We're a three-person start-up making teaching kits about smart materials, and I need a demonstrator in lecturers' hands this term: one leg unit of a small crawling robot, driven by shape memory wire, that pulls itself along a table. People should see the wire shorten and the leg step. I want four units this year. Two will later be joined with a control board between them, so each must carry half the board's weight (count 20 g) and stay within 170 mm long, 100 mm high and 45 mm deep, leads aside, wherever the leg is. Keep it under 80 g.

It runs from a 6 V bench supply good for 1.5 A, switched by the board, in still room air. I'd like at least 20 mm of progress per step and a step every 12 seconds or better. It has to stand by itself on a level table, also between steps, because nobody will be holding it.

Lecturers will burn out wires. They must be able to change one and set the leg again with hex keys and small spanners. Aim for 40 euros a unit in material, cutting and bought parts. We have no money for tooling, and I'd rather have something we can change next week than something polished.

---

**What the wire can give**

I start from the wire, because everything else has to suit it. A nickel-titanium wire of 0.25 mm pulls 8.7 N when hot and needs 1.05 A for one second. I let it shorten by about 2.6 per cent. It only pulls, and once cold it must be stretched again with at least 1.7 N.

The load is small. I plan for 60 g of unit plus 20 g of board, 0.78 N in all, and put half of that, 0.39 N, on the toe. If the toe lands 25 mm ahead of the hip, lifting the front takes 0.39 × 25 = 10 N mm at the hip.

For 20 mm of progress with some in hand I want a 67 mm reach from hip to toe and a 30° swing, which moves the toe 67 × 0.52 = 35 mm. The simplest layout is one straight run of wire along the unit, about 110 mm in the length allowed. It shortens by 2.9 mm, so the lever at the hip can only be 2.9 / 0.52 = 5.6 mm and the torque 49 N mm. Lifting alone takes a fifth of that, before the return spring and friction. A 230 mm wire shortens by 5.9 mm and gives 8.7 × 10.2 = 89 N mm at its worst lever, or 1.3 N at the toe. It can't lie straight, since even the diagonal of 170 × 100 mm is only 197 mm. So it runs from the leg to the rear, over an upper pulley, down, under a lower one and forward to an anchor.

**Getting the cold wire back**

A second wire could return the leg, but it would need its own switch and a second pulse in every step. A rubber band costs almost nothing. It pulls the leg's head rearward about 12 mm above the hip, while the wire pulls below it. At rest its 3.2 N put about 3 N on the cold wire.

That figure rules out fixed pins in place of pulleys. Each bend is about 108°, and at a friction of 0.3 a pin passes on only 57 per cent of the pull. After two pins 1.0 N is left, below the 1.7 N needed. A turning pulley on a 5 mm screw loses 9 to 10 per cent. With hip friction and the leg's weight taken off as well, I estimate 2 N at the far end. Ball bearings would save little and cost more, so the pulleys run on plain reamed bores.

At the end of the pull the band takes 3.7 × 12 = 44 of the 89 N mm. With load and friction I expect the hot wire to be asked for about 6 of its 8.7 N.

**A foot that doesn't push back**

A rigid leg would shove the unit backwards on the return. Ratchets in the wheels would stop that, but they are extra mechanisms in every unit. Instead the foot folds rearward by 45° at an ankle 48 mm below the hip. On the pull, two corners of the foot bear on the leg's front edge and hold it straight. On the return the toe trails. An M4 screw and nut, about 2.5 g set 17 mm behind the ankle, swing the foot straight again. Their moment is 0.4 N mm, so the trailing toe drags with only about 0.02 N. The foot's front also has a small band hook, which stays unused.

The leg rests 34° forward of the plate's upright and ends its stroke at 4°. At rest the toe hangs 2.8 mm clear of the table, so the foot can straighten.

**Standing on wheels the wire doesn't hold**

The lower pulley could serve as a wheel, but the taut wire holds it and it would skid. I make its flanges 28 mm and put free 30 mm wheels on the same axle, one outside the pulley and one behind the plate. The pulley then hangs 1 mm clear. Between strokes the front sits on the plate's lower corner and a turn of 0.5 mm tie wire, and each pull lifts it by about 5 mm.

The wheels span 27 mm. Another 10 mm on the far side would steady the unit, but would make it 48 mm deep.

**Wood, cut flat**

Four units a year pay for no tooling, so every made piece is a flat outline. The side plate is 112 × 80 × 3 mm, about 23 cm³. In aluminium that is 62 g, which leaves 18 g for everything else, and the live screws would need insulating. In plywood it is about 15 g and insulates by itself. Printed PLA would soften under a 90 °C wire. So I laser cut 3 mm plywood: nine outlines, fifteen pieces, changed by editing a file.

Thicker parts are glued stacks. The leg has two sides and a spacer that is short at the bottom, which leaves a fork for the foot's core. A 0.1 mm glue line on each face makes the fork 3.2 mm wide for a 3 mm core. Pulleys are a core between two flanges, so the wire never runs on a seam. The upper flanges and both wheels are one disc, used four times. The foot's three layers come out of the plate's own area, which saves sheet and weight.

Holes for clamped screws are cut at 4.3 and 5.3 mm. Pivots are reamed to 4.1 and 5.1 mm, because play there spends wire stroke.

The board has two 4.3 mm holes of its own, 50 mm apart and 66 mm up the plate, below the band slot. Every other screw in the plate belongs to the drive, so without them the unit would carry none of the 20 g. M4 button heads on the near face stay clear of leg, band and wire. The middle between the holes is 52 mm ahead of the wheels' axle and the toe lands 120 mm ahead of it, so a board centred there puts 52 / 120 = 43 per cent of its weight on the landing toe, close to the half I plan with.

**Screws, crimps and current**

The hip is an M4 screw nutted to the plate, and its nut and a nylon washer space the leg off. Its end is free, since wire and band both draw the leg onto the washer. The pulleys turn on M5 screws. The upper one carries 14 N at 8.1 mm from the plate, 113 N mm, or about 18 MPa in the thread core.

The wire ends in crimped M4 ring terminals, never solder. The barrel on the leg is set 14° aside to point along the wire at mid stroke, and its mouth is flared to a 12.5 mm radius so that the wire isn't kinked as the leg swings. The far eye simply hooks over the anchor screw.

The wire is 4.3 Ω, so 1.05 A takes 4.5 V and 4.7 W. The bench supply's current limit is set to that 1.05 A, as the full 6 V would overheat the wire. MOSFET and leads take about 0.3 V, which leaves 1.2 V for a poor contact at the hooked eye. The yellow lead rises from the leg in a loose loop. The blue one leaves the anchor behind the plate.

**Putting it together and setting it**

The skid wire is tied first, then the hip screw, band post and axles go in from behind, with the far wheel already on its axle. Pulleys, outer wheel and lock nuts follow from the front, then the anchor. The leg, with foot and wire fitted, slides onto the hip screw. The wire is led round the pulleys and hooked on, and the band goes on last, with its washer and nut.

The anchor slides in a 30.5 mm slot to set where the stroke starts. The band post slides in a 38.5 mm slot to ease the band. To change a wire, one unhooks the eye and the band, slides the leg off the hip screw and undoes the terminal's nut; the head of that screw faces the plate and is hard to reach before.

**Check**

- Size: met while the wire holds, at 148 of 170 mm long with the leg at rest, 86 of 100 mm high at most during the pull, 38 of 45 mm deep over the screws. Missed if it breaks: the band can then swing the leg level, which makes 15 + 95 + 67 = 177 mm. The plate needs a stop for the leg.
- Mass: 60 g planned against 80 g, to be weighed.
- Payload of 20 g: to be tested. It is in the 6 N estimate, and the plate has two holes for the board's screws, which bear 0.2 / 2 = 0.1 N each.
- Progress: 24 mm a step by geometry against 20 mm, to be tested for toe slip.
- Pace: to be tested. I plan one pulse every 10 s, with about 5.5 s for the wire to cool and return.
- Supply: met, 1.05 of 1.5 A and 4.5 + 0.3 = 4.8 of 6 V, with the current limit set.
- Standing alone: to be tested. I expect it to bear only about 4° of side slope while the front is down.
- Wire change with hand tools: not shown yet. A 2.5 mm hex key and a 7 mm spanner fit the screws, and spare wires are bought with their terminals crimped on, but the order must also ask for the leg's barrel set aside and flared.
- Cost: not costed; wood, cutting and parts must be priced against 40 euros before release. Flat plywood, the shared disc, the nested foot, plain bores, the rubber band and the screw as counterweight serve it.
- Seeing it work: to be tested. The wire runs uncovered and shortens by 5.9 mm, while the toe moves 35 mm.
- This term: open until suppliers give delivery times.

Some weak spots stay open. The leg moves 5° per millimetre of anchor and has only 4° in hand, so setting takes patience and needs a gauge good to 4 / 5 = 0.8 mm. The hooked eye can drop off when the wire is slack; a thin nut must go on the screw beyond it. The lower pulley's 24 mm core bends the wire to 12 mm, just under the 12.5 mm that I keep to at the crimp, and must grow to 25 mm. The counterweight works only in the outer 2 mm of its slot; further in, it meets the leg before the foot has folded, so the slot must be shortened. The rail above the band slot is 2 mm of wood, and is no handle, which lecturers must be told.

The gravest one: a pulse longer than a second overheats the wire, which is bare and runs on wood. Before any unit goes to a lecturer, the board must have a timer circuit, independent of its program and tried with that program stuck at "on", that ends every pulse after one second and blocks the next until 10 s after the last began. Its parts and its state at switch-on have still to be worked out, and the model doesn't have this timer circuit yet.

design.py (build123d, millimetres) builds the pieces and their assembly, and ends with product, the parts list, where each made piece names the folder of its shop programs. Its other words: bodies: what moves as one, the first standing still; joins: how the copies of a body hold; joints: a tree, each at 0 in the pose drawn; stops: copies that meet at the end of a range; couples: gears, screws, belts and cables; rolls: how it runs on the floor; springs: their two ends; cables: drawn only; order: each copy with the way it comes from, and how far; show: about six seconds of the product at work; along: threaded on before the wire is fixed; in_place: wound, tied or threaded where it sits; yearly: how many are made in a year; spec: the ratings, loads, sizes and flows of such a product; drives: what moves each axis; tools: tool points with their payload.

FILE: design.py
"""Leg unit of a crawling robot: a shape memory wire pulls the leg back, a rubber band returns it."""

from math import acos, asin, atan2, cos, degrees, hypot, radians, sin, tan

from build123d import *


# Flat pieces lie on z = 0. On the chassis x runs rearward, y up, and z out of the plate's near face.
PLY = 3
GLUE_LINE = 0.1  # epoxy in leg and foot, cured with a 0.2 shim beside the core so that it runs free in the fork
END_PLAY = 0.1  # at each face of a turning piece
M4, M5 = 4, 5
M4_CLEAR, M5_CLEAR = 4.3, 5.3
M4_PIVOT, M5_PIVOT = 4.1, 5.1  # reamed
LEAD_IN = 0.3  # on the far side of each pivot

# Side plate, from its lower front corner
PLATE_LENGTH, PLATE_HEIGHT = 112, 80
STEP_START = 83.5
DECK_HEIGHT = 72  # the top edge steps down to this behind the upper pulley
REAR_CORNER = 8  # behind the pulleys
HIP = (7, 62)
AXLE_X = 102
UPPER_AXLE, LOWER_AXLE = (AXLE_X, 62), (AXLE_X, 9.2)
BOARD_HOLES = [(25, 66), (75, 66)]  # for the control board's M4 screws, with their heads on the near face
BAND_SLOT_START, BAND_SLOT_LENGTH = (42, 75.8), 38.5  # the rail above it bears 10 N, and is no handle
ANCHOR_SLOT_START, ANCHOR_SLOT_LENGTH, ANCHOR_SLOT_ANGLE = (34.6, 25.5), 30.5, -27
ANCHOR_SETTING = 16.5  # along its slot
# The foot's three layers are nested in the plate and leave windows: where each one's ankle lies, and its turn
CHEEK_WINDOWS = [((59.6, 48), 0), ((63.8, 43.4), 180)]
CORE_WINDOW = (86.4, 22)
# A turn of wire through a small hole and round the lower edge is the front's skid
SKID_HOLE, SKID_HOLE_D = (10.6, 10.4), 1.2
SKID_D, SKID_ANGLE = 0.5, -104
SKID_BEND = 0.1  # inside, at the wood's edges

# Leg, from the hip, with y up its length
LEG_LEAN = 19.8
LEG_WIDTH = 10
LEG_LENGTH = 48  # hip to ankle
WIRE_ARM = 13  # hip to terminal screw
LEG_TOP = 15.3
HEAD_FRONT, HEAD_REAR = -7.4, 0.4
BROW, THROAT, NAPE = 3, -3.8, 6  # heights at which the head's slopes end
NOTCH_LOW, NOTCH_HIGH, NOTCH_FLOOR = 10, 13.5, -2.8
SPACER_CLEAR = 8.8  # the spacer's front corner above the ankle
HIP_SWING = 30  # one stroke of the wire
HIP_REST = -14  # the anchor is set for this; the toe clears the floor and the foot straightens from -10 on, which leaves 4 degrees in hand

# Foot, from the ankle
SOCKET = 5.3  # the cheeks' radius round the leg's end
TOE = (4.5, -18.8)
FOOT_FRONT, FOOT_TOP = -9.4, 7.9
HOOK_FRONT, HOOK_TIP, HOOK_MOUTH = -11.8, 2.3, 1.5
HOOK_DEPTH, HOOK_GAP = 2.7, 1.6  # steps in x and y along the notch's 45 degree edges
HOOK_BEVEL, STOP_BEVEL, NICK = 2.6, 1.5, 0.7
TAIL_LENGTH, TAIL_WIDTH = 17, 10
TAIL_ROOT, TAIL_BLEND = 10.5, 8
WEIGHT_SLOT_LENGTH = 7.5  # the weight is set in its outer 2: further in, it meets the leg before the foot has folded
ANKLE_FOLD = 45

# Pulleys
DISC_D = 30
UPPER_CORE_D, LOWER_CORE_D = 28, 24
LOWER_FLANGE_D = 28  # the wire holds the lower pulley, so it hangs clear of the floor between the two wheels
HUB_D, RIM_WIDTH = 10, 3  # the layers inside the stacks are lightened by windows between hub and rim
SPOKES, SPOKE_WIDTH, WINDOW_CORNER = 3, 3, 1

# Standard parts
NUT_FLATS = {M4: 7, M5: 8}
NUT_HEIGHT = {M4: 3.2, M5: 4.7}  # ISO 4032
THIN_NUT_HEIGHT = {M4: 2, M5: 2.5}  # ISO 4035
LOCK_COLLAR = {M4: (6.6, 5), M5: (7.5, 6.2)}  # ISO 10511 for M4, ISO 7040 for M5: across, overall height
WASHER = {M4: (4.3, 9, 0.8), M5: (5.3, 10, 1)}  # ISO 7089, in steel or nylon: bore, outside, thickness
BUTTON_HEAD = {M4: (7.6, 2.2, 2.5), M5: (9.5, 2.75, 3)}  # ISO 7380: across, height, key
LONG_SCREW, SHORT_SCREW = 20, 16
UPPER_AXLE_LENGTH, LOWER_AXLE_LENGTH = 25, 35
FAR_WASHERS = 2  # between the far wheel and its nut

# Ring terminals for an M4 stud, as crimped
RING_D, RING_THICK = 8, 0.8
BARREL_START, BARREL_LENGTH, BARREL_WIDTH, BARREL_HEIGHT = 6.6, 5.6, 4.2, 2.6
BARREL_CORNER, CRIMP_SEAM = 1, 0.8
WIRE_D, LEAD_D, STRAND_D = 0.25, 1.5, 0.6
WIRE_ASIDE = 1  # the wire is doubled in its crimps: the working run on one side, the spare end beside it
WIRE_RING_ANGLE, LEAD_RING_ANGLE, ANCHOR_RING_ANGLE = 0, 28, -24
WIRE_CRANK = 14  # the barrel on the leg is set aside at its neck, so that it points along the wire at mid stroke
BELL_RADIUS, BELL_ANGLE = 50 * WIRE_D, 17  # its mouth is flared: the wire swings 16 degrees each way over its least bending radius
BELL_THROAT = 0.3
BLUE_RING_ANGLE = 92
SPARE_END_LIFT = 1.5  # the bare spare ends are bent out, clear of the working run

# Rubber band, as stretched
BAND_WIDTH = 1.6
BAND_THICK = 1.2
BAND_SQUEEZE = 0.2  # under the post's outer washer

# Layers, out from the plate's near face
WASHER_THICK = WASHER[M4][2]
AXLE_WASHER_THICK = WASHER[M5][2]
LEG_Z = NUT_HEIGHT[M4] + WASHER_THICK + END_PLAY  # the ankle screw's head passes 1.9 from the plate; the hip's play lets it in by 1.4 at most
LAYER_Z = [LEG_Z + k * (PLY + GLUE_LINE) for k in range(3)]
LEG_MIDDLE_Z, LEG_FACE_Z = LAYER_Z[1] + PLY / 2, LAYER_Z[2] + PLY
PULLEY_Z = THIN_NUT_HEIGHT[M5] + AXLE_WASHER_THICK + END_PLAY
CORE_Z, GROOVE_Z = PULLEY_Z + PLY, PULLEY_Z + 1.5 * PLY
PAST_PULLEY_Z = PULLEY_Z + 3 * PLY + END_PLAY
FAR_WASHER_Z = [-PLY - THIN_NUT_HEIGHT[M5] - k * AXLE_WASHER_THICK for k in range(FAR_WASHERS)]
WHEEL_Z = {
    "outer wheel": PAST_PULLEY_Z + AXLE_WASHER_THICK + END_PLAY,
    "far wheel": FAR_WASHER_Z[-1] - AXLE_WASHER_THICK - END_PLAY - PLY,
}
ANCHOR_BACK_Z = -PLY - WASHER_THICK
ANCHOR_EYE_Z = WASHER_THICK + LOCK_COLLAR[M4][1]  # in the plane of the lower core, so the wire rubs on neither flange
BAND_POST_Z = WASHER_THICK + THIN_NUT_HEIGHT[M4] + BAND_THICK / 2
POST_WASHER_Z = BAND_POST_Z + BAND_THICK / 2 - BAND_SQUEEZE
BLUE_Z = -PLY - BUTTON_HEAD[M5][1] - LEAD_D - 0.5  # the blue lead passes behind the upper axle's head


def polar(origin, length, angle):
    return (origin[0] + length * cos(radians(angle)), origin[1] + length * sin(radians(angle)))


def place(point, z=0, angle=0):
    return Location((*point, z), (0, 0, angle))


def behind(point, z, angle=0):
    """The place of a piece that faces the far side."""
    return place(point, z, angle) * Rot(180, 0, 0)


def spot(frame, x, y, z=0):
    return (frame * Pos(x, y, z)).position


AXLES = (UPPER_AXLE, LOWER_AXLE)
POST = polar(BAND_SLOT_START, BAND_SLOT_LENGTH, 0)
ANCHOR = polar(ANCHOR_SLOT_START, ANCHOR_SETTING, ANCHOR_SLOT_ANGLE)
TERMINAL, ANKLE = (0, -WIRE_ARM), (0, -LEG_LENGTH)
BAND_SEAT = (NOTCH_FLOOR, (NOTCH_LOW + NOTCH_HIGH) / 2)
WEIGHT = (TAIL_LENGTH, FOOT_TOP - TAIL_WIDTH / 2)
HEEL = (FOOT_FRONT, TOE[1] + TOE[0] - FOOT_FRONT)
STOP = (-SOCKET, FOOT_TOP - STOP_BEVEL)
BELL_LENGTH = BELL_RADIUS * sin(radians(BELL_ANGLE))

# The counterweight turns the foot until the cheeks' corners meet the leg's front edge.
FOOT_SETTLE = degrees(asin(SOCKET / hypot(*STOP)) - asin(LEG_WIDTH / 2 / hypot(*STOP)))
LEG_ON_PLATE = place(HIP, 0, -LEG_LEAN)
FOOT_ON_PLATE = LEG_ON_PLATE * place(ANKLE, 0, -FOOT_SETTLE)

# The unit stands on its toe and its lower discs.
TOE_ON_PLATE = spot(FOOT_ON_PLATE, *TOE)
STANCE = Vector(*LOWER_AXLE) - TOE_ON_PLATE
TILT = degrees(asin(DISC_D / 2 / STANCE.length) - atan2(STANCE.Y, STANCE.X))
CHASSIS = Pos(0, 0, -spot(Rot(0, 0, TILT), *TOE_ON_PLATE).Y) * Rot(90, 0, 0) * Rot(0, 0, TILT)
LEG = CHASSIS * LEG_ON_PLATE
FOOT = CHASSIS * FOOT_ON_PLATE

# The leg's two terminals lie back to back under one nut.
WIRE_RING = LEG * behind(TERMINAL, LEG_FACE_Z + RING_THICK, LEG_LEAN + WIRE_RING_ANGLE)
LEAD_RING = LEG * place(TERMINAL, LEG_FACE_Z + RING_THICK, LEG_LEAN + LEAD_RING_ANGLE)
# The anchor's eye is hooked over its screw; the wire's pull holds it in line and in contact with the thread.
ANCHOR_RING = CHASSIS * place(ANCHOR, ANCHOR_EYE_Z, ANCHOR_RING_ANGLE) * Pos((M4_CLEAR - M4) / 2, 0)
BLUE_RING = CHASSIS * behind(ANCHOR, ANCHOR_BACK_Z, BLUE_RING_ANGLE)


def barrel(crank=0):
    """The root of a terminal's barrel, on its axis."""
    return place((BARREL_START, 0), BARREL_HEIGHT / 2, crank)


def hook_corners():
    """The front of the foot, from the toe round the unused band hook to its top."""
    root = (FOOT_FRONT + HOOK_DEPTH, HOOK_MOUTH + HOOK_DEPTH)
    return [
        TOE,
        HEEL,
        (FOOT_FRONT, HOOK_MOUTH),
        root,
        (root[0] - HOOK_GAP, root[1] + HOOK_GAP),
        (HOOK_FRONT, HOOK_TIP),
        (HOOK_FRONT, FOOT_TOP - HOOK_BEVEL),
        (HOOK_FRONT + HOOK_BEVEL, FOOT_TOP),
        (-SOCKET - STOP_BEVEL, FOOT_TOP),
    ]


def cheek_outline():
    with BuildSketch() as outline:
        with BuildLine():
            Polyline(*hook_corners(), STOP, (-SOCKET, 0))
            RadiusArc((-SOCKET, 0), (0, -SOCKET), -SOCKET)
            Polyline((0, -SOCKET), (TOE[0], -SOCKET), TOE)
        make_face()
    return outline.sketch


def core_outline():
    nick_x = -SOCKET - STOP_BEVEL + NICK
    underside = FOOT_TOP - TAIL_WIDTH
    with BuildSketch() as outline:
        with BuildLine():
            Polyline(*hook_corners(), (nick_x, FOOT_TOP - NICK), (nick_x + NICK, FOOT_TOP), (TAIL_LENGTH, FOOT_TOP))
            ThreePointArc((TAIL_LENGTH, FOOT_TOP), polar(WEIGHT, TAIL_WIDTH / 2, 0), (TAIL_LENGTH, underside))
            Polyline((TAIL_LENGTH, underside), (TAIL_ROOT, underside), (TOE[0], HEEL[1]), TOE)
        make_face()
        fillet(outline.vertices().sort_by_distance((TAIL_ROOT, underside))[0], TAIL_BLEND)
    return outline.sketch


def pivot_holes(points, diameter):
    """Reamed holes with a lead-in on the far face, in the part that is being built."""
    with Locations(*[behind(point, 0) for point in points]):
        CounterSinkHole(diameter / 2, diameter / 2 + LEAD_IN, counter_sink_angle=90)


def make_side_plate():
    cheek, core = cheek_outline(), core_outline()
    step_end = STEP_START + PLATE_HEIGHT - DECK_HEIGHT
    slots = ((BAND_SLOT_START, BAND_SLOT_LENGTH, 0), (ANCHOR_SLOT_START, ANCHOR_SLOT_LENGTH, ANCHOR_SLOT_ANGLE))
    with BuildPart() as plate:
        with BuildSketch() as outline:
            Polygon(
                (0, 0), (PLATE_LENGTH, 0), (PLATE_LENGTH, DECK_HEIGHT), (step_end, DECK_HEIGHT),
                (STEP_START, PLATE_HEIGHT), (0, PLATE_HEIGHT), align=None,
            )
            fillet(outline.vertices().group_by(Axis.X)[-1], REAR_CORNER)
            for start, length, angle in slots:
                with Locations(polar(start, length / 2, angle)):
                    SlotCenterToCenter(length, M4_CLEAR, rotation=angle, mode=Mode.SUBTRACT)
            with Locations(*[place(ankle, 0, turn) for ankle, turn in CHEEK_WINDOWS]):
                add(cheek, mode=Mode.SUBTRACT)
            with Locations(CORE_WINDOW):
                add(core, mode=Mode.SUBTRACT)
        extrude(amount=PLY)
        with Locations(HIP, *BOARD_HOLES):
            Hole(M4_CLEAR / 2)
        with Locations(*AXLES):
            Hole(M5_CLEAR / 2)
        with Locations(SKID_HOLE):
            Hole(SKID_HOLE_D / 2)
    return plate.part


def make_leg_side():
    half = LEG_WIDTH / 2
    with BuildPart() as side:
        with BuildSketch():
            with BuildLine():
                Polyline(
                    (half, -LEG_LENGTH), (half, NAPE), (HEAD_REAR, LEG_TOP), (HEAD_FRONT, LEG_TOP),
                    (HEAD_FRONT, NOTCH_HIGH), (NOTCH_FLOOR, NOTCH_HIGH), (NOTCH_FLOOR, NOTCH_LOW), (HEAD_FRONT, NOTCH_LOW),
                    (HEAD_FRONT, BROW), (-half, THROAT), (-half, -LEG_LENGTH),
                )
                ThreePointArc((-half, -LEG_LENGTH), (0, -LEG_LENGTH - half), (half, -LEG_LENGTH))
            make_face()
        extrude(amount=PLY)
        with Locations(TERMINAL):
            Hole(M4_CLEAR / 2)
        pivot_holes([(0, 0), ANKLE], M4_PIVOT)
    return side.part


def make_leg_spacer():
    half = LEG_WIDTH / 2
    top_rear = half + (HEAD_REAR - half) * (NOTCH_LOW - NAPE) / (LEG_TOP - NAPE)
    fold = radians(ANKLE_FOLD - FOOT_SETTLE)
    fold_stop = FOOT_TOP / cos(fold) + half * tan(fold)  # the folded tail meets this corner
    with BuildPart() as spacer:
        with BuildSketch():
            Polygon(
                (half, fold_stop - LEG_LENGTH), (half, NAPE), (top_rear, NOTCH_LOW), (HEAD_FRONT, NOTCH_LOW),
                (HEAD_FRONT, BROW), (-half, THROAT), (-half, SPACER_CLEAR - LEG_LENGTH), align=None,
            )
        extrude(amount=PLY)
        with Locations(TERMINAL):
            Hole(M4_CLEAR / 2)
        pivot_holes([(0, 0)], M4_PIVOT)
    return spacer.part


def make_foot_core():
    outline = core_outline()
    with BuildPart() as core:
        with BuildSketch():
            add(outline)
            with Locations(polar(WEIGHT, WEIGHT_SLOT_LENGTH / 2, 180)):
                SlotCenterToCenter(WEIGHT_SLOT_LENGTH, M4_CLEAR, mode=Mode.SUBTRACT)
        extrude(amount=PLY)
        pivot_holes([(0, 0)], M4_PIVOT)
    return core.part


def make_foot_cheek():
    outline = cheek_outline()
    with BuildPart() as cheek:
        extrude(outline, amount=PLY, dir=(0, 0, 1))
    return cheek.part


def make_disc(diameter=DISC_D, window_d=None):
    with BuildPart() as disc:
        with BuildSketch():
            Circle(diameter / 2)
        extrude(amount=PLY)
        if window_d:
            with BuildSketch() as windows:
                Circle(window_d / 2)
                Circle(HUB_D / 2, mode=Mode.SUBTRACT)
                with PolarLocations(0, SPOKES):
                    Rectangle(diameter, SPOKE_WIDTH, align=(Align.MIN, Align.CENTER), mode=Mode.SUBTRACT)
                fillet(windows.vertices(), WINDOW_CORNER)
            extrude(amount=PLY, mode=Mode.SUBTRACT)
        pivot_holes([(0, 0)], M5_PIVOT)
    return disc.part


def make_upper_core():
    return make_disc(UPPER_CORE_D, UPPER_CORE_D - 2 * RIM_WIDTH)


def make_lower_core():
    return make_disc(LOWER_CORE_D, LOWER_CORE_D - 2 * RIM_WIDTH)


def make_lower_flange():
    """Its rim laps the core's by half that one's width, and is glued to it all round."""
    return make_disc(LOWER_FLANGE_D, LOWER_CORE_D - RIM_WIDTH)


def make_screw(d, length):
    head_d, head_height, key = BUTTON_HEAD[d]
    tip, rim, crown = 0.12 * d, (head_d / 2, 0.15 * head_height), (0.62 * key, head_height)
    with BuildPart() as screw:
        with BuildSketch(Plane.XZ):
            with BuildLine():
                Polyline(crown, (0, head_height), (0, -length), (d / 2 - tip, -length), (d / 2, tip - length), (d / 2, 0), (head_d / 2, 0), rim)
                RadiusArc(rim, crown, -0.6 * head_d)
            make_face()
        revolve()
        with BuildSketch(Plane.XY.offset(head_height)):
            RegularPolygon(key / 2, 6, major_radius=False)
        extrude(amount=-0.6 * head_height, mode=Mode.SUBTRACT)
    return screw.part


def make_nut(d, height, collar=None):
    face, corner, bevel = 0.49 * NUT_FLATS[d], 0.59 * NUT_FLATS[d], 0.11 * d
    with BuildPart() as nut:
        with BuildSketch():
            RegularPolygon(NUT_FLATS[d] / 2, 6, major_radius=False)
        extrude(amount=height)
        with BuildSketch(Plane.XZ):
            Polygon((0, 0), (face, 0), (corner, bevel), (corner, height - bevel), (face, height), (0, height), align=None)
        revolve(mode=Mode.INTERSECT)
        if collar:
            with BuildSketch(Plane.XY.offset(height)):
                Circle(collar[0] / 2)
            extrude(amount=collar[1] - height)
            fillet(nut.edges().group_by(Axis.Z)[-1], 0.24 * d)
        Hole(d / 2)
    return nut.part


def make_washer(d):
    bore, outside, thickness = WASHER[d]
    with BuildPart() as washer:
        with BuildSketch():
            Circle(outside / 2)
            Circle(bore / 2, mode=Mode.SUBTRACT)
        extrude(amount=thickness)
    return washer.part


def make_terminal(grips, crank=0, bell=False):
    """A ring terminal whose barrel is crimped on a wire of that diameter; the barrel may be set aside, and flared round the working run."""
    radius, root = RING_D / 2, barrel(crank)

    def flank(side):
        """One edge of the tongue, from the ring's tangent to the barrel's corner."""
        x, y, _ = spot(root, 0, side * BARREL_WIDTH / 2)
        return [polar((0, 0), radius, degrees(atan2(y, x) + side * acos(radius / hypot(x, y)))), (x, y)]

    with BuildPart() as terminal:
        with BuildSketch():
            Circle(radius)
            Polygon(*flank(-1), *reversed(flank(1)), align=None)
            Circle(M4_CLEAR / 2, mode=Mode.SUBTRACT)
        extrude(amount=RING_THICK)
        with BuildSketch(root * Plane.YZ.location):
            RectangleRounded(BARREL_WIDTH, BARREL_HEIGHT, BARREL_CORNER)
            SlotOverall(BARREL_WIDTH - 2 * RING_THICK, grips, mode=Mode.SUBTRACT)
            with GridLocations(0, BARREL_HEIGHT + CRIMP_SEAM / 4, 1, 2):
                Circle(CRIMP_SEAM / 2, mode=Mode.SUBTRACT)
        extrude(amount=BARREL_LENGTH)
        if bell:
            throat = Plane(root * Pos(BARREL_LENGTH - BELL_LENGTH, -WIRE_ASIDE))
            neck = (0, BELL_THROAT / 2)
            lip = polar((0, neck[1] + BELL_RADIUS), BELL_RADIUS, BELL_ANGLE - 90)
            with BuildSketch(throat):
                with BuildLine():
                    Polyline(neck, (0, 0), (BELL_LENGTH, 0), lip)
                    RadiusArc(lip, neck, BELL_RADIUS)
                make_face()
            revolve(axis=Axis(throat.origin, throat.x_dir), mode=Mode.SUBTRACT)
    return terminal.part


def make_skid():
    """In the chassis' coordinates: drawn tight round the wood."""
    top = (SKID_HOLE_D - SKID_D) / 2
    bottom = (SKID_HOLE[1] + SKID_D / 2) / -sin(radians(SKID_ANGLE))
    down = Vector(*polar((0, 0), 1, SKID_ANGLE))
    middle = Vector(*SKID_HOLE, -PLY / 2) + down * (top + bottom) / 2
    with BuildPart() as skid:
        with BuildLine(Plane(middle, down, down.cross(Vector(0, 0, 1)))) as turn:
            x, y = (bottom - top) / 2, (PLY + SKID_D) / 2
            FilletPolyline((-x, -y), (x, -y), (x, y), (-x, y), radius=SKID_BEND + SKID_D / 2, close=True)
        with BuildSketch(Plane(turn.wire() @ 0, z_dir=turn.wire() % 0)):
            Circle(SKID_D / 2)
        sweep(path=turn.wire())
    return skid.part


def make_band():
    """In the chassis' coordinates: across the leg's notch, along both its faces, and round the post."""
    near_z, far_z = LEG_FACE_Z + BAND_THICK / 2, LEG_Z - BAND_THICK / 2
    bight, bend = near_z - far_z + BAND_THICK, M4 / 2 + BAND_WIDTH / 2
    seat = spot(LEG_ON_PLATE, *BAND_SEAT)
    clear_x = spot(LEG_ON_PLATE, LEG_WIDTH / 2, NAPE).X
    rearward = Vector(*polar((0, 0), 1, -LEG_LEAN))

    def across(x, y, z, along=(1, 0, 0)):
        return Plane((x, y, z), (0, 0, 1), along)

    with BuildPart() as band:
        with BuildSketch(Plane((seat.X, seat.Y, LEG_MIDDLE_Z), rearward, Vector(0, 0, 1).cross(rearward))):
            RectangleRounded(2 * BAND_THICK, bight, 0.9 * BAND_THICK)
            Rectangle(BAND_THICK, bight, align=(Align.MIN, Align.CENTER), mode=Mode.SUBTRACT)
        extrude(amount=BAND_WIDTH / 2, both=True)
        for z, post_y in ((near_z, POST[1] + bend), (far_z, POST[1] - bend)):
            clear_y = seat.Y + (post_y - seat.Y) * (clear_x - seat.X) / (POST[0] - seat.X)
            with BuildSketch(across(seat.X, seat.Y, z, rearward), across(clear_x, clear_y, z), across(POST[0], post_y, BAND_POST_Z)):
                Rectangle(BAND_THICK, BAND_WIDTH)
            loft(ruled=True)
        with BuildSketch(across(POST[0], POST[1] - bend, BAND_POST_Z)):
            Rectangle(BAND_THICK, BAND_WIDTH)
        revolve(axis=Axis((*POST, 0), (0, 0, 1)), revolution_arc=180)
    return band.part


if __name__ == "__main__":
    leg_side, foot_cheek, disc, lower_flange = make_leg_side(), make_foot_cheek(), make_disc(), make_lower_flange()
    long_screw, short_screw = make_screw(M4, LONG_SCREW), make_screw(M4, SHORT_SCREW)
    nut, lock_nut = make_nut(M4, NUT_HEIGHT[M4]), make_nut(M4, NUT_HEIGHT[M4], LOCK_COLLAR[M4])
    axle_nut, axle_lock_nut = make_nut(M5, THIN_NUT_HEIGHT[M5]), make_nut(M5, NUT_HEIGHT[M5], LOCK_COLLAR[M5])
    washer, axle_washer = make_washer(M4), make_washer(M5)
    lead_terminal = make_terminal(LEAD_D)
    assembly = Compound(children=[
        CHASSIS * Pos(0, 0, -PLY) * make_side_plate(),  # Side plate-1
        CHASSIS * make_skid(),  # Skid wire-1
        *[LEG * Pos(0, 0, z) * leg_side for z in LAYER_Z[::2]],  # Leg side
        LEG * Pos(0, 0, LAYER_Z[1]) * make_leg_spacer(),  # Leg spacer-1
        FOOT * Pos(0, 0, LAYER_Z[1]) * make_foot_core(),  # Foot core-1
        *[FOOT * Pos(0, 0, z) * foot_cheek for z in LAYER_Z[::2]],  # Foot cheek
        *[CHASSIS * place(UPPER_AXLE, CORE_Z + k * PLY) * disc for k in (-1, 1)],  # Disc
        *[CHASSIS * place(LOWER_AXLE, z) * disc for z in WHEEL_Z.values()],  # Disc
        CHASSIS * place(UPPER_AXLE, CORE_Z) * make_upper_core(),  # Upper core-1
        CHASSIS * place(LOWER_AXLE, CORE_Z) * make_lower_core(),  # Lower core-1
        *[CHASSIS * place(LOWER_AXLE, CORE_Z + k * PLY) * lower_flange for k in (-1, 1)],  # Lower flange

        CHASSIS * behind(UPPER_AXLE, -PLY) * make_screw(M5, UPPER_AXLE_LENGTH),  # Upper axle-1
        CHASSIS * behind(LOWER_AXLE, WHEEL_Z["far wheel"] - END_PLAY) * make_screw(M5, LOWER_AXLE_LENGTH),  # Lower axle-1
        *[CHASSIS * place(axle) * axle_nut for axle in AXLES],  # Axle nut
        *[CHASSIS * place(axle, THIN_NUT_HEIGHT[M5]) * axle_washer for axle in AXLES],  # Axle washer
        CHASSIS * behind(LOWER_AXLE, -PLY) * axle_nut,  # Axle nut-3
        *[CHASSIS * behind(LOWER_AXLE, z) * axle_washer for z in FAR_WASHER_Z],  # Axle washer
        CHASSIS * place(LOWER_AXLE, PAST_PULLEY_Z) * axle_washer,  # Axle washer-5
        CHASSIS * place(UPPER_AXLE, PAST_PULLEY_Z, 8) * axle_lock_nut,  # Axle lock nut-1
        CHASSIS * place(LOWER_AXLE, WHEEL_Z["outer wheel"] + PLY + END_PLAY, 28) * axle_lock_nut,  # Axle lock nut-2

        CHASSIS * behind(HIP, -PLY) * long_screw,  # Long screw-1
        CHASSIS * place(HIP) * nut,  # Nut-1
        CHASSIS * place(HIP, NUT_HEIGHT[M4]) * washer,  # Pivot washer-1

        LEG * behind(TERMINAL, LEG_Z) * long_screw,  # Long screw-2
        WIRE_RING * make_terminal(WIRE_D, -WIRE_CRANK, bell=True),  # Wire leg end-1
        LEAD_RING * lead_terminal,  # Lead terminal-1
        LEG * place(TERMINAL, LEG_FACE_Z + 2 * RING_THICK, 10) * lock_nut,  # Lock nut-1

        LEG * behind(ANKLE, LEG_Z) * short_screw,  # Short screw-1
        LEG * place(ANKLE, LEG_FACE_Z, 40) * lock_nut,  # Lock nut-2
        FOOT * behind(WEIGHT, LAYER_Z[1]) * short_screw,  # Short screw-2
        FOOT * place(WEIGHT, LAYER_Z[1] + PLY, 10) * nut,  # Nut-2

        CHASSIS * behind(ANCHOR, ANCHOR_BACK_Z - RING_THICK) * short_screw,  # Short screw-3
        BLUE_RING * lead_terminal,  # Lead terminal-2
        CHASSIS * behind(ANCHOR, -PLY) * washer,  # Washer-1
        CHASSIS * place(ANCHOR) * washer,  # Washer-2
        CHASSIS * place(ANCHOR, WASHER_THICK, 25) * lock_nut,  # Lock nut-3
        ANCHOR_RING * make_terminal(WIRE_D),  # Wire anchor end-1

        CHASSIS * behind(POST, -PLY) * short_screw,  # Short screw-4
        CHASSIS * place(POST) * washer,  # Washer-3
        CHASSIS * place(POST, WASHER_THICK) * make_nut(M4, THIN_NUT_HEIGHT[M4]),  # Thin nut-1
        CHASSIS * make_band(),  # Rubber band-1
        CHASSIS * place(POST, POST_WASHER_Z) * washer,  # Washer-4
        CHASSIS * place(POST, POST_WASHER_Z + WASHER_THICK, 45) * lock_nut,  # Lock nut-4
    ])


def at(frame, point, z=0):
    return list(spot(frame, *point, z))


def way(frame, angle):
    return list(spot(frame, *polar((0, 0), 1, angle)) - frame.position)


def mouth(ring, aside=0, crank=0, inside=0):
    """Where a wire leaves a terminal's barrel, or a point so far inside it, in the chassis' coordinates."""
    return tuple(spot(CHASSIS.inverse() * ring * barrel(crank), BARREL_LENGTH - inside, aside))


def route(body, z, *stations):
    """Cable points in the chassis' coordinates, each as x, y and heading."""
    return [[body, at(CHASSIS, (x, y), z), way(CHASSIS, heading)] for x, y, heading in stations]


def from_barrel(body, point, heading):
    return route(body, point[2], (point[0], point[1], heading))


def heading_onto(start, start_radius, axle, radius):
    """The heading of the wire that runs from one circle clockwise onto the next."""
    dx, dy = axle[0] - start[0], axle[1] - start[1]
    return degrees(atan2(dy, dx) + asin((radius - start_radius) / hypot(dx, dy)))


def wrap(axle, radius, first, last, carrier):
    """The wire's way round a core; the carrier takes its middle along."""
    stations = (("frame", first), (carrier, (first + last) / 2), ("frame", last))
    return [route(body, GROOVE_Z, (*polar(axle, radius, heading + 90), heading))[0] for body, heading in stations]


UPPER_PITCH, LOWER_PITCH = (UPPER_CORE_D + WIRE_D) / 2, (LOWER_CORE_D + WIRE_D) / 2
LEG_MOUTH, ANCHOR_MOUTH = mouth(WIRE_RING, -WIRE_ASIDE, -WIRE_CRANK), mouth(ANCHOR_RING, -WIRE_ASIDE)
LEG_PULL = mouth(WIRE_RING, -WIRE_ASIDE, -WIRE_CRANK, BELL_LENGTH / 2)  # the wire's pull passes through the middle of the bell
YELLOW_MOUTH, BLUE_MOUTH = mouth(LEAD_RING), mouth(BLUE_RING)
BLUE_END = (163, 86, 20)
RISE = heading_onto(LEG_MOUTH, 0, UPPER_AXLE, UPPER_PITCH)
DROP = heading_onto(UPPER_AXLE, UPPER_PITCH, LOWER_AXLE, LOWER_PITCH)
RETURN = heading_onto(LOWER_AXLE, LOWER_PITCH, ANCHOR_MOUTH, 0) - 360


def wire_lever(swing):
    """The wire's arm about the hip, with the leg swung so far."""
    arm = spot(Rot(0, 0, swing), LEG_PULL[0] - HIP[0], LEG_PULL[1] - HIP[1])
    heading = radians(heading_onto(tuple(Vector(*HIP) + arm), 0, UPPER_AXLE, UPPER_PITCH))
    return arm.X * sin(heading) - arm.Y * cos(heading)


# Over one stroke the wire shortens by 5.9 of its 230 (2.6 %) and the toe travels 35, of which 24 on the floor.
# At rest the band's 3.2 N put 3.1 N on the cold wire, which needs 1.7; the leg's weight and friction leave 2.6 N, and 2.1 N past both pulleys.
# At the end of the pull the band's 3.7 N, the toe's load and friction ask 6 N of the hot wire. Sliding the post forward eases the band.
WIRE_PULL, WIRE_OHMS, WIRE_AMPS = 8.7, 4.3, 1.05
SUPPLY_VOLTS = 6
HIP_PULLED = HIP_REST + HIP_SWING
HIP_RATED, HIP_PEAK = (round(WIRE_PULL * wire_lever(swing) / 1000, 3) for swing in (HIP_PULLED, HIP_REST))
ANCHOR_SLACK = round(wire_lever(HIP_REST / 2) * radians(-HIP_REST), 1)  # the anchor's move that lets the leg out to its rest
# A pulley is turned by the shortening of the share of the wire that lies between it and the anchor.
UPPER_SHARE, LOWER_SHARE = 0.57, 0.23
MID_LEVER = wire_lever(HIP_REST + HIP_SWING / 2)

# Between strokes the front sits on the skid and the plate's corner, and bears 4 degrees of side slope; the toe lands, then carries it forward.
SEATED_TILT = degrees(asin(DISC_D / 2 / hypot(*LOWER_AXLE)) - atan2(LOWER_AXLE[1], LOWER_AXLE[0]))
REACH = TOE_ON_PLATE - Vector(*HIP)
TOE_LEAN = degrees(atan2(-REACH.X, -REACH.Y))
LANDING_LEAN = degrees(acos(spot(Rot(0, 0, SEATED_TILT), *HIP).Y / REACH.length))
HIP_LANDS = round(TOE_LEAN - SEATED_TILT - LANDING_LEAN)
STRIDE = round(REACH.length * (sin(radians(LANDING_LEAN)) + sin(radians(HIP_PULLED - TOE_LEAN))))
ANKLE_TRAILING = 35

# The two pieces are the unit's crimped ends, and the wire between them is the first of the cables
ACTUATOR = {
    "bought": f"shape memory wire actuator, nickel-titanium 0.25 x 230 with crimped M4 ring terminals, {WIRE_PULL} N, {WIRE_OHMS} ohm, {WIRE_AMPS} A for 1 s",
    "material": "copper", "finish": "tin", "grams": 0.7,
}
YELLOW, BLUE = "#e0bb14", "#2a76b0"
NEAR, FAR = [0, -1, 0], [0, 1, 0]


def wood(folder):
    return {"folder": folder, "material": "plywood", "finish": "plywood"}


def steel(name):
    return {"bought": name, "finish": "zinc steel"}


def nylon(name):
    return {"bought": name, "material": "PA6", "finish": "white plastic"}


def hinge(name, on, moves, point, **more):
    return {"name": name, "type": "hinge", "on": on, "moves": moves, "at": point, "axis": NEAR, **more}


def setting(name, on, point, axis, travel, clamp):
    """A screw that is slid along its slot by hand and clamped by its nut."""
    return {"name": name, "type": "slide", "on": on, "moves": name, "at": point, "axis": axis, "range": travel, "holds_by": clamp}


def put(side, *copies):
    return {"put": list(copies), "from": side, "travel": 35}


def step(count):
    """The wire pulls; the band returns the leg with the foot folded; the counterweight straightens the foot."""
    return [
        {"move": {"hip": HIP_LANDS}, "seconds": 0.2},
        {"move": {"hip": HIP_PULLED, "roll": count * STRIDE}, "seconds": 0.8},
        {"move": {"hip": HIP_PULLED - 5, "ankle": ANKLE_TRAILING}, "seconds": 0.4},
        {"move": {"hip": HIP_LANDS}, "seconds": 1},
        {"move": {"hip": HIP_REST, "ankle": 0}, "seconds": 0.4},
    ]


product = {
    "name": "Crawling robot leg unit with a shape memory wire drive",
    "yearly": 4,
    "pieces": {
        "Side plate": wood("side_plate"),
        "Leg side": wood("leg_side"),
        "Leg spacer": wood("leg_spacer"),
        "Foot core": wood("foot_core"),
        "Foot cheek": wood("foot_cheek"),
        "Disc": wood("disc"),
        "Upper core": wood("upper_core"),
        "Lower core": wood("lower_core"),
        "Lower flange": wood("lower_flange"),
        "Skid wire": {"bought": f"galvanised tie wire {SKID_D} x 40", "material": "mild steel S235", "finish": "zinc steel"},
        "Upper axle": steel(f"ISO7380 M5x{UPPER_AXLE_LENGTH}"),
        "Lower axle": steel(f"ISO7380 M5x{LOWER_AXLE_LENGTH}"),
        "Long screw": steel(f"ISO7380 M4x{LONG_SCREW}"),
        "Short screw": steel(f"ISO7380 M4x{SHORT_SCREW}"),
        "Axle nut": steel("ISO4035 M5"),
        "Axle lock nut": steel("ISO7040 M5"),
        "Axle washer": nylon("NYLON M5"),
        "Nut": steel("ISO4032 M4"),
        "Thin nut": steel("ISO4035 M4"),
        "Lock nut": steel("ISO10511 M4"),
        "Washer": steel("ISO7089 M4"),
        "Pivot washer": nylon("NYLON M4"),
        "Wire leg end": ACTUATOR,
        "Wire anchor end": ACTUATOR,
        "Lead terminal": {"bought": "crimp ring terminal M4, 0.25 to 1.5 mm2, uninsulated", "material": "copper", "finish": "tin", "grams": 0.7},
        "Rubber band": {"bought": "rubber band 50 x 2 x 1.5, 3.3 N at 60 % stretch", "material": "rubber NR", "finish": f"{YELLOW} rubber", "grams": 0.29},
    },
    "bodies": {
        "frame": ["Side plate-1"],
        "leg": ["Leg side-1", "Leg side-2", "Leg spacer-1", "Long screw-2", "Wire leg end-1", "Lead terminal-1", "Lock nut-1", "Short screw-1", "Lock nut-2"],
        "foot": ["Foot core-1", "Foot cheek-1", "Foot cheek-2"],
        "upper pulley": ["Disc-1", "Upper core-1", "Disc-2"],
        "lower pulley": ["Lower flange-1", "Lower core-1", "Lower flange-2"],
        "outer wheel": ["Disc-3"],
        "far wheel": ["Disc-4"],
        # The wire's eye goes with the anchor, but is free to swivel on the screw and to be unhooked
        "anchor": ["Short screw-3", "Lead terminal-2", "Washer-1", "Washer-2", "Lock nut-3", "Wire anchor end-1"],
        "band post": ["Short screw-4", "Washer-3", "Thin nut-1", "Washer-4", "Lock nut-4"],
        "counterweight": ["Short screw-2", "Nut-2"],
    },
    "joins": [
        *[[f"Leg side-{k}", "Leg spacer-1", "glue"] for k in (1, 2)],
        *[[f"Foot cheek-{k}", "Foot core-1", "glue"] for k in (1, 2)],
        *[[f"Disc-{k}", "Upper core-1", "glue"] for k in (1, 2)],
        *[[f"Lower flange-{k}", "Lower core-1", "glue"] for k in (1, 2)],
        ["Skid wire-1", "Side plate-1", "tie"],
    ],
    "joints": [
        # The hip screw's end is free: band and wire both draw the leg onto its washer, with twice its weight.
        # The wire sweeps one stroke of this range, and the anchor decides where that stroke begins.
        hinge("hip", "frame", "leg", at(CHASSIS, HIP, LEG_MIDDLE_Z), range=[HIP_REST, HIP_SWING], lifted=True),
        # The lock nuts of ankle and axles are run down just short of tight. The floor folds the foot.
        hinge("ankle", "leg", "foot", at(LEG, ANKLE, LEG_MIDDLE_Z), range=[0, ANKLE_FOLD], holds_by="load"),
        hinge("upper pulley", "frame", "upper pulley", at(CHASSIS, UPPER_AXLE, GROOVE_Z)),
        hinge("lower pulley", "frame", "lower pulley", at(CHASSIS, LOWER_AXLE, GROOVE_Z)),
        *[hinge(wheel, "frame", wheel, at(CHASSIS, LOWER_AXLE, z + PLY / 2)) for wheel, z in WHEEL_Z.items()],
        # The anchor's range is its slot; with the wire on, the leg follows it by 5 degrees a millimetre
        setting("anchor", "frame", at(CHASSIS, ANCHOR), way(CHASSIS, ANCHOR_SLOT_ANGLE), [-ANCHOR_SETTING, ANCHOR_SLOT_LENGTH - ANCHOR_SETTING], ["Washer-2", "Side plate-1"]),
        setting("band post", "frame", at(CHASSIS, POST), way(CHASSIS, 0), [-BAND_SLOT_LENGTH, 0], ["Washer-3", "Side plate-1"]),
        setting("counterweight", "foot", at(FOOT, WEIGHT, LEG_MIDDLE_Z), way(FOOT, 0), [-WEIGHT_SLOT_LENGTH, 0], ["Nut-2", "Foot core-1"]),
    ],
    "stops": [
        {"joint": "ankle", "at": 0, "between": ["Foot cheek-2", "Leg side-2"]},
        {"joint": "ankle", "at": ANKLE_FOLD, "between": ["Foot core-1", "Leg spacer-1"]},
    ],
    # The wire only pulls: these are its torques at the end and the start of the stroke, and the band makes the return
    "drives": [{"joint": "hip", "by": ["Wire anchor end-1", "Wire leg end-1"], "rated": HIP_RATED, "peak": HIP_PEAK, "speed": 30, "brake": False}],
    "couples": [
        {"follows": pulley, "drive": "hip", "cable": True, "ratio": round(-share * MID_LEVER / pitch, 2)}
        for pulley, share, pitch in (("upper pulley", UPPER_SHARE, UPPER_PITCH), ("lower pulley", LOWER_SHARE, LOWER_PITCH))
    ],
    "springs": [{"copy": "Rubber band-1", "from": ["band post", at(CHASSIS, POST, BAND_POST_Z)], "to": ["leg", at(LEG, BAND_SEAT, LEG_MIDDLE_Z)]}],
    "rolls": {"along": [-1, 0, 0], "wheels": [["outer wheel", "Disc-3"], ["far wheel", "Disc-4"]]},
    # Supply: one rail from a 6 V bench source that holds 1.05 A, on for 1 s in 10, switched by a MOSFET on a control board that stands apart.
    # The wire takes 4.5 V and 4.7 J a pulse: 2.3 J warm its 0.073 g to 90 C, 1.75 J transform it, and the rest goes to the air; a longer pulse overheats it.
    # MOSFET and leads take 0.3 V, which leaves 1.2 V, so that up to 1.1 ohm at the anchor's eye takes nothing from the wire.
    # Hip wire: yellow lead, the leg's two terminals, wire, anchor eye, anchor screw, blue lead. The wood insulates the two screws.
    # There is no brake, encoder, sensor or stop button: without current the band returns the leg.
    "cables": [
        # The actuator wire and its two spare ends: dark oxidised nickel-titanium, not steel
        {"d": WIRE_D, "finish": "blackened steel", "through": [
            ["leg", at(CHASSIS, LEG_MOUTH[:2], LEG_MOUTH[2])],
            *wrap(UPPER_AXLE, UPPER_PITCH, RISE, DROP, "upper pulley"),
            *wrap(LOWER_AXLE, LOWER_PITCH, DROP, RETURN, "lower pulley"),
            *from_barrel("anchor", ANCHOR_MOUTH, RETURN)]},
        {"d": WIRE_D, "finish": "blackened steel", "through": [
            *from_barrel("leg", mouth(WIRE_RING, WIRE_ASIDE, -WIRE_CRANK), 40),
            *route("leg", LEG_MOUTH[2] + SPARE_END_LIFT / 2, (17.2, 54.6, 90), (16.1, 57.7, 125))]},
        {"d": WIRE_D, "finish": "blackened steel", "through": [
            *from_barrel("anchor", mouth(ANCHOR_RING, WIRE_ASIDE), 5),
            *route("anchor", ANCHOR_MOUTH[2] + SPARE_END_LIFT, (69.7, 12, -42), (74.3, -0.5, -92))]},
        # The bight of the doubled wire behind the anchor's barrel
        {"d": WIRE_D, "finish": "blackened steel", "through": [
            *from_barrel("anchor", mouth(ANCHOR_RING, -WIRE_ASIDE, inside=BARREL_LENGTH), ANCHOR_RING_ANGLE + 180),
            *from_barrel("anchor", mouth(ANCHOR_RING, inside=BARREL_LENGTH + WIRE_ASIDE), ANCHOR_RING_ANGLE + 90),
            *from_barrel("anchor", mouth(ANCHOR_RING, WIRE_ASIDE, inside=BARREL_LENGTH), ANCHOR_RING_ANGLE)]},
        # The yellow lead, in a loop that leaves the leg free
        {"d": LEAD_D, "finish": f"{YELLOW} plastic", "through": [
            *from_barrel("leg", YELLOW_MOUTH, 0),
            *route("frame", YELLOW_MOUTH[2], (35.5, 55.8, 12), (49.8, 63, 35), (62, 73, 50), (67, 90, 90), (62.5, 108, 105), (61, 121, 92))]},
        # The blue lead, behind the plate, and its bare end
        {"d": LEAD_D, "finish": f"{BLUE} plastic", "through": [
            *from_barrel("anchor", BLUE_MOUTH, BLUE_RING_ANGLE),
            *route("frame", BLUE_Z, (50.5, 48, 55), (59, 52.3, 10), (68, 53.3, 8), (117, 69.7, 18), (148, 80.5, 24), (157.5, 86.3, 10), BLUE_END)]},
        {"d": STRAND_D, "finish": "tin", "through": route("frame", BLUE_Z, BLUE_END, (166.5, 88.5, 45))},
    ],
    "order": [
        {"put": ["Side plate-1"]},
        {"put": ["Skid wire-1"], "in_place": "tied"},
        put(FAR, "Upper axle-1", "Long screw-1", "Short screw-4"),
        {"group": "wheel axle", "steps": [
            {"put": ["Lower axle-1"]}, put(NEAR, "Disc-4"), put(NEAR, "Axle washer-4"), put(NEAR, "Axle washer-3"), put(NEAR, "Axle nut-3")]},
        put(FAR, "@wheel axle"),
        put(NEAR, "Axle nut-1", "Axle nut-2", "Nut-1"),
        put(NEAR, "Axle washer-1", "Axle washer-2", "Pivot washer-1"),
        {"group": "upper pulley", "steps": [{"put": ["Disc-1"]}, put(NEAR, "Upper core-1"), put(NEAR, "Disc-2")]},
        put(NEAR, "@upper pulley"),
        {"group": "lower pulley", "steps": [{"put": ["Lower flange-1"]}, put(NEAR, "Lower core-1"), put(NEAR, "Lower flange-2")]},
        put(NEAR, "@lower pulley"),
        put(NEAR, "Axle washer-5"),
        put(NEAR, "Disc-3"),
        put(NEAR, "Axle lock nut-1", "Axle lock nut-2"),
        {"group": "anchor screw", "steps": [{"put": ["Short screw-3"]}, put(NEAR, "Lead terminal-2"), put(NEAR, "Washer-1")]},
        put(FAR, "@anchor screw"),
        put(NEAR, "Washer-2", "Washer-3"),
        put(NEAR, "Lock nut-3", "Thin nut-1"),
        {"group": "foot", "steps": [
            {"put": ["Foot core-1"]}, put(FAR, "Foot cheek-1"), put(NEAR, "Foot cheek-2"), put(FAR, "Short screw-2"), put(NEAR, "Nut-2")]},
        # The wire's far eye hangs from the leg until the wire has been led round the pulleys, and is hooked on then
        {"group": "leg", "steps": [
            {"put": ["Leg side-1"]}, put(NEAR, "Leg spacer-1"), put(NEAR, "Leg side-2"), put(FAR, "Long screw-2"),
            put(way(LEG, -90), "@foot"), put(FAR, "Short screw-1"), put(NEAR, "Lock nut-2"),
            put(NEAR, "Wire leg end-1", "Wire anchor end-1"), put(NEAR, "Lead terminal-1"), put(NEAR, "Lock nut-1")]},
        put(NEAR, "@leg"),
        {"put": ["Rubber band-1"], "in_place": "opened"},  # a closed loop, stretched over the post and the leg's head
        put(NEAR, "Washer-4"),
        put(NEAR, "Lock nut-4"),
    ],
    "show": [{"move": {"anchor": ANCHOR_SLACK, "hip": HIP_REST}, "seconds": 0.6}, *step(1), *step(2)],
    "tools": [{"on": "Foot core-1", "at": at(FOOT, TOE, LEG_MIDDLE_Z), "payload_kg": 0.02}],  # half a control board, estimated, which rides on the plate and loads the toe
    "spec": {
        "grams": 60,
        "volts": SUPPLY_VOLTS,
        "watts": round(WIRE_AMPS**2 * WIRE_OHMS, 1),
        "loads": [{"joint": "hip", "newton_metres": round(WIRE_PULL * WIRE_ARM / 1000, 3)}],
    },
}
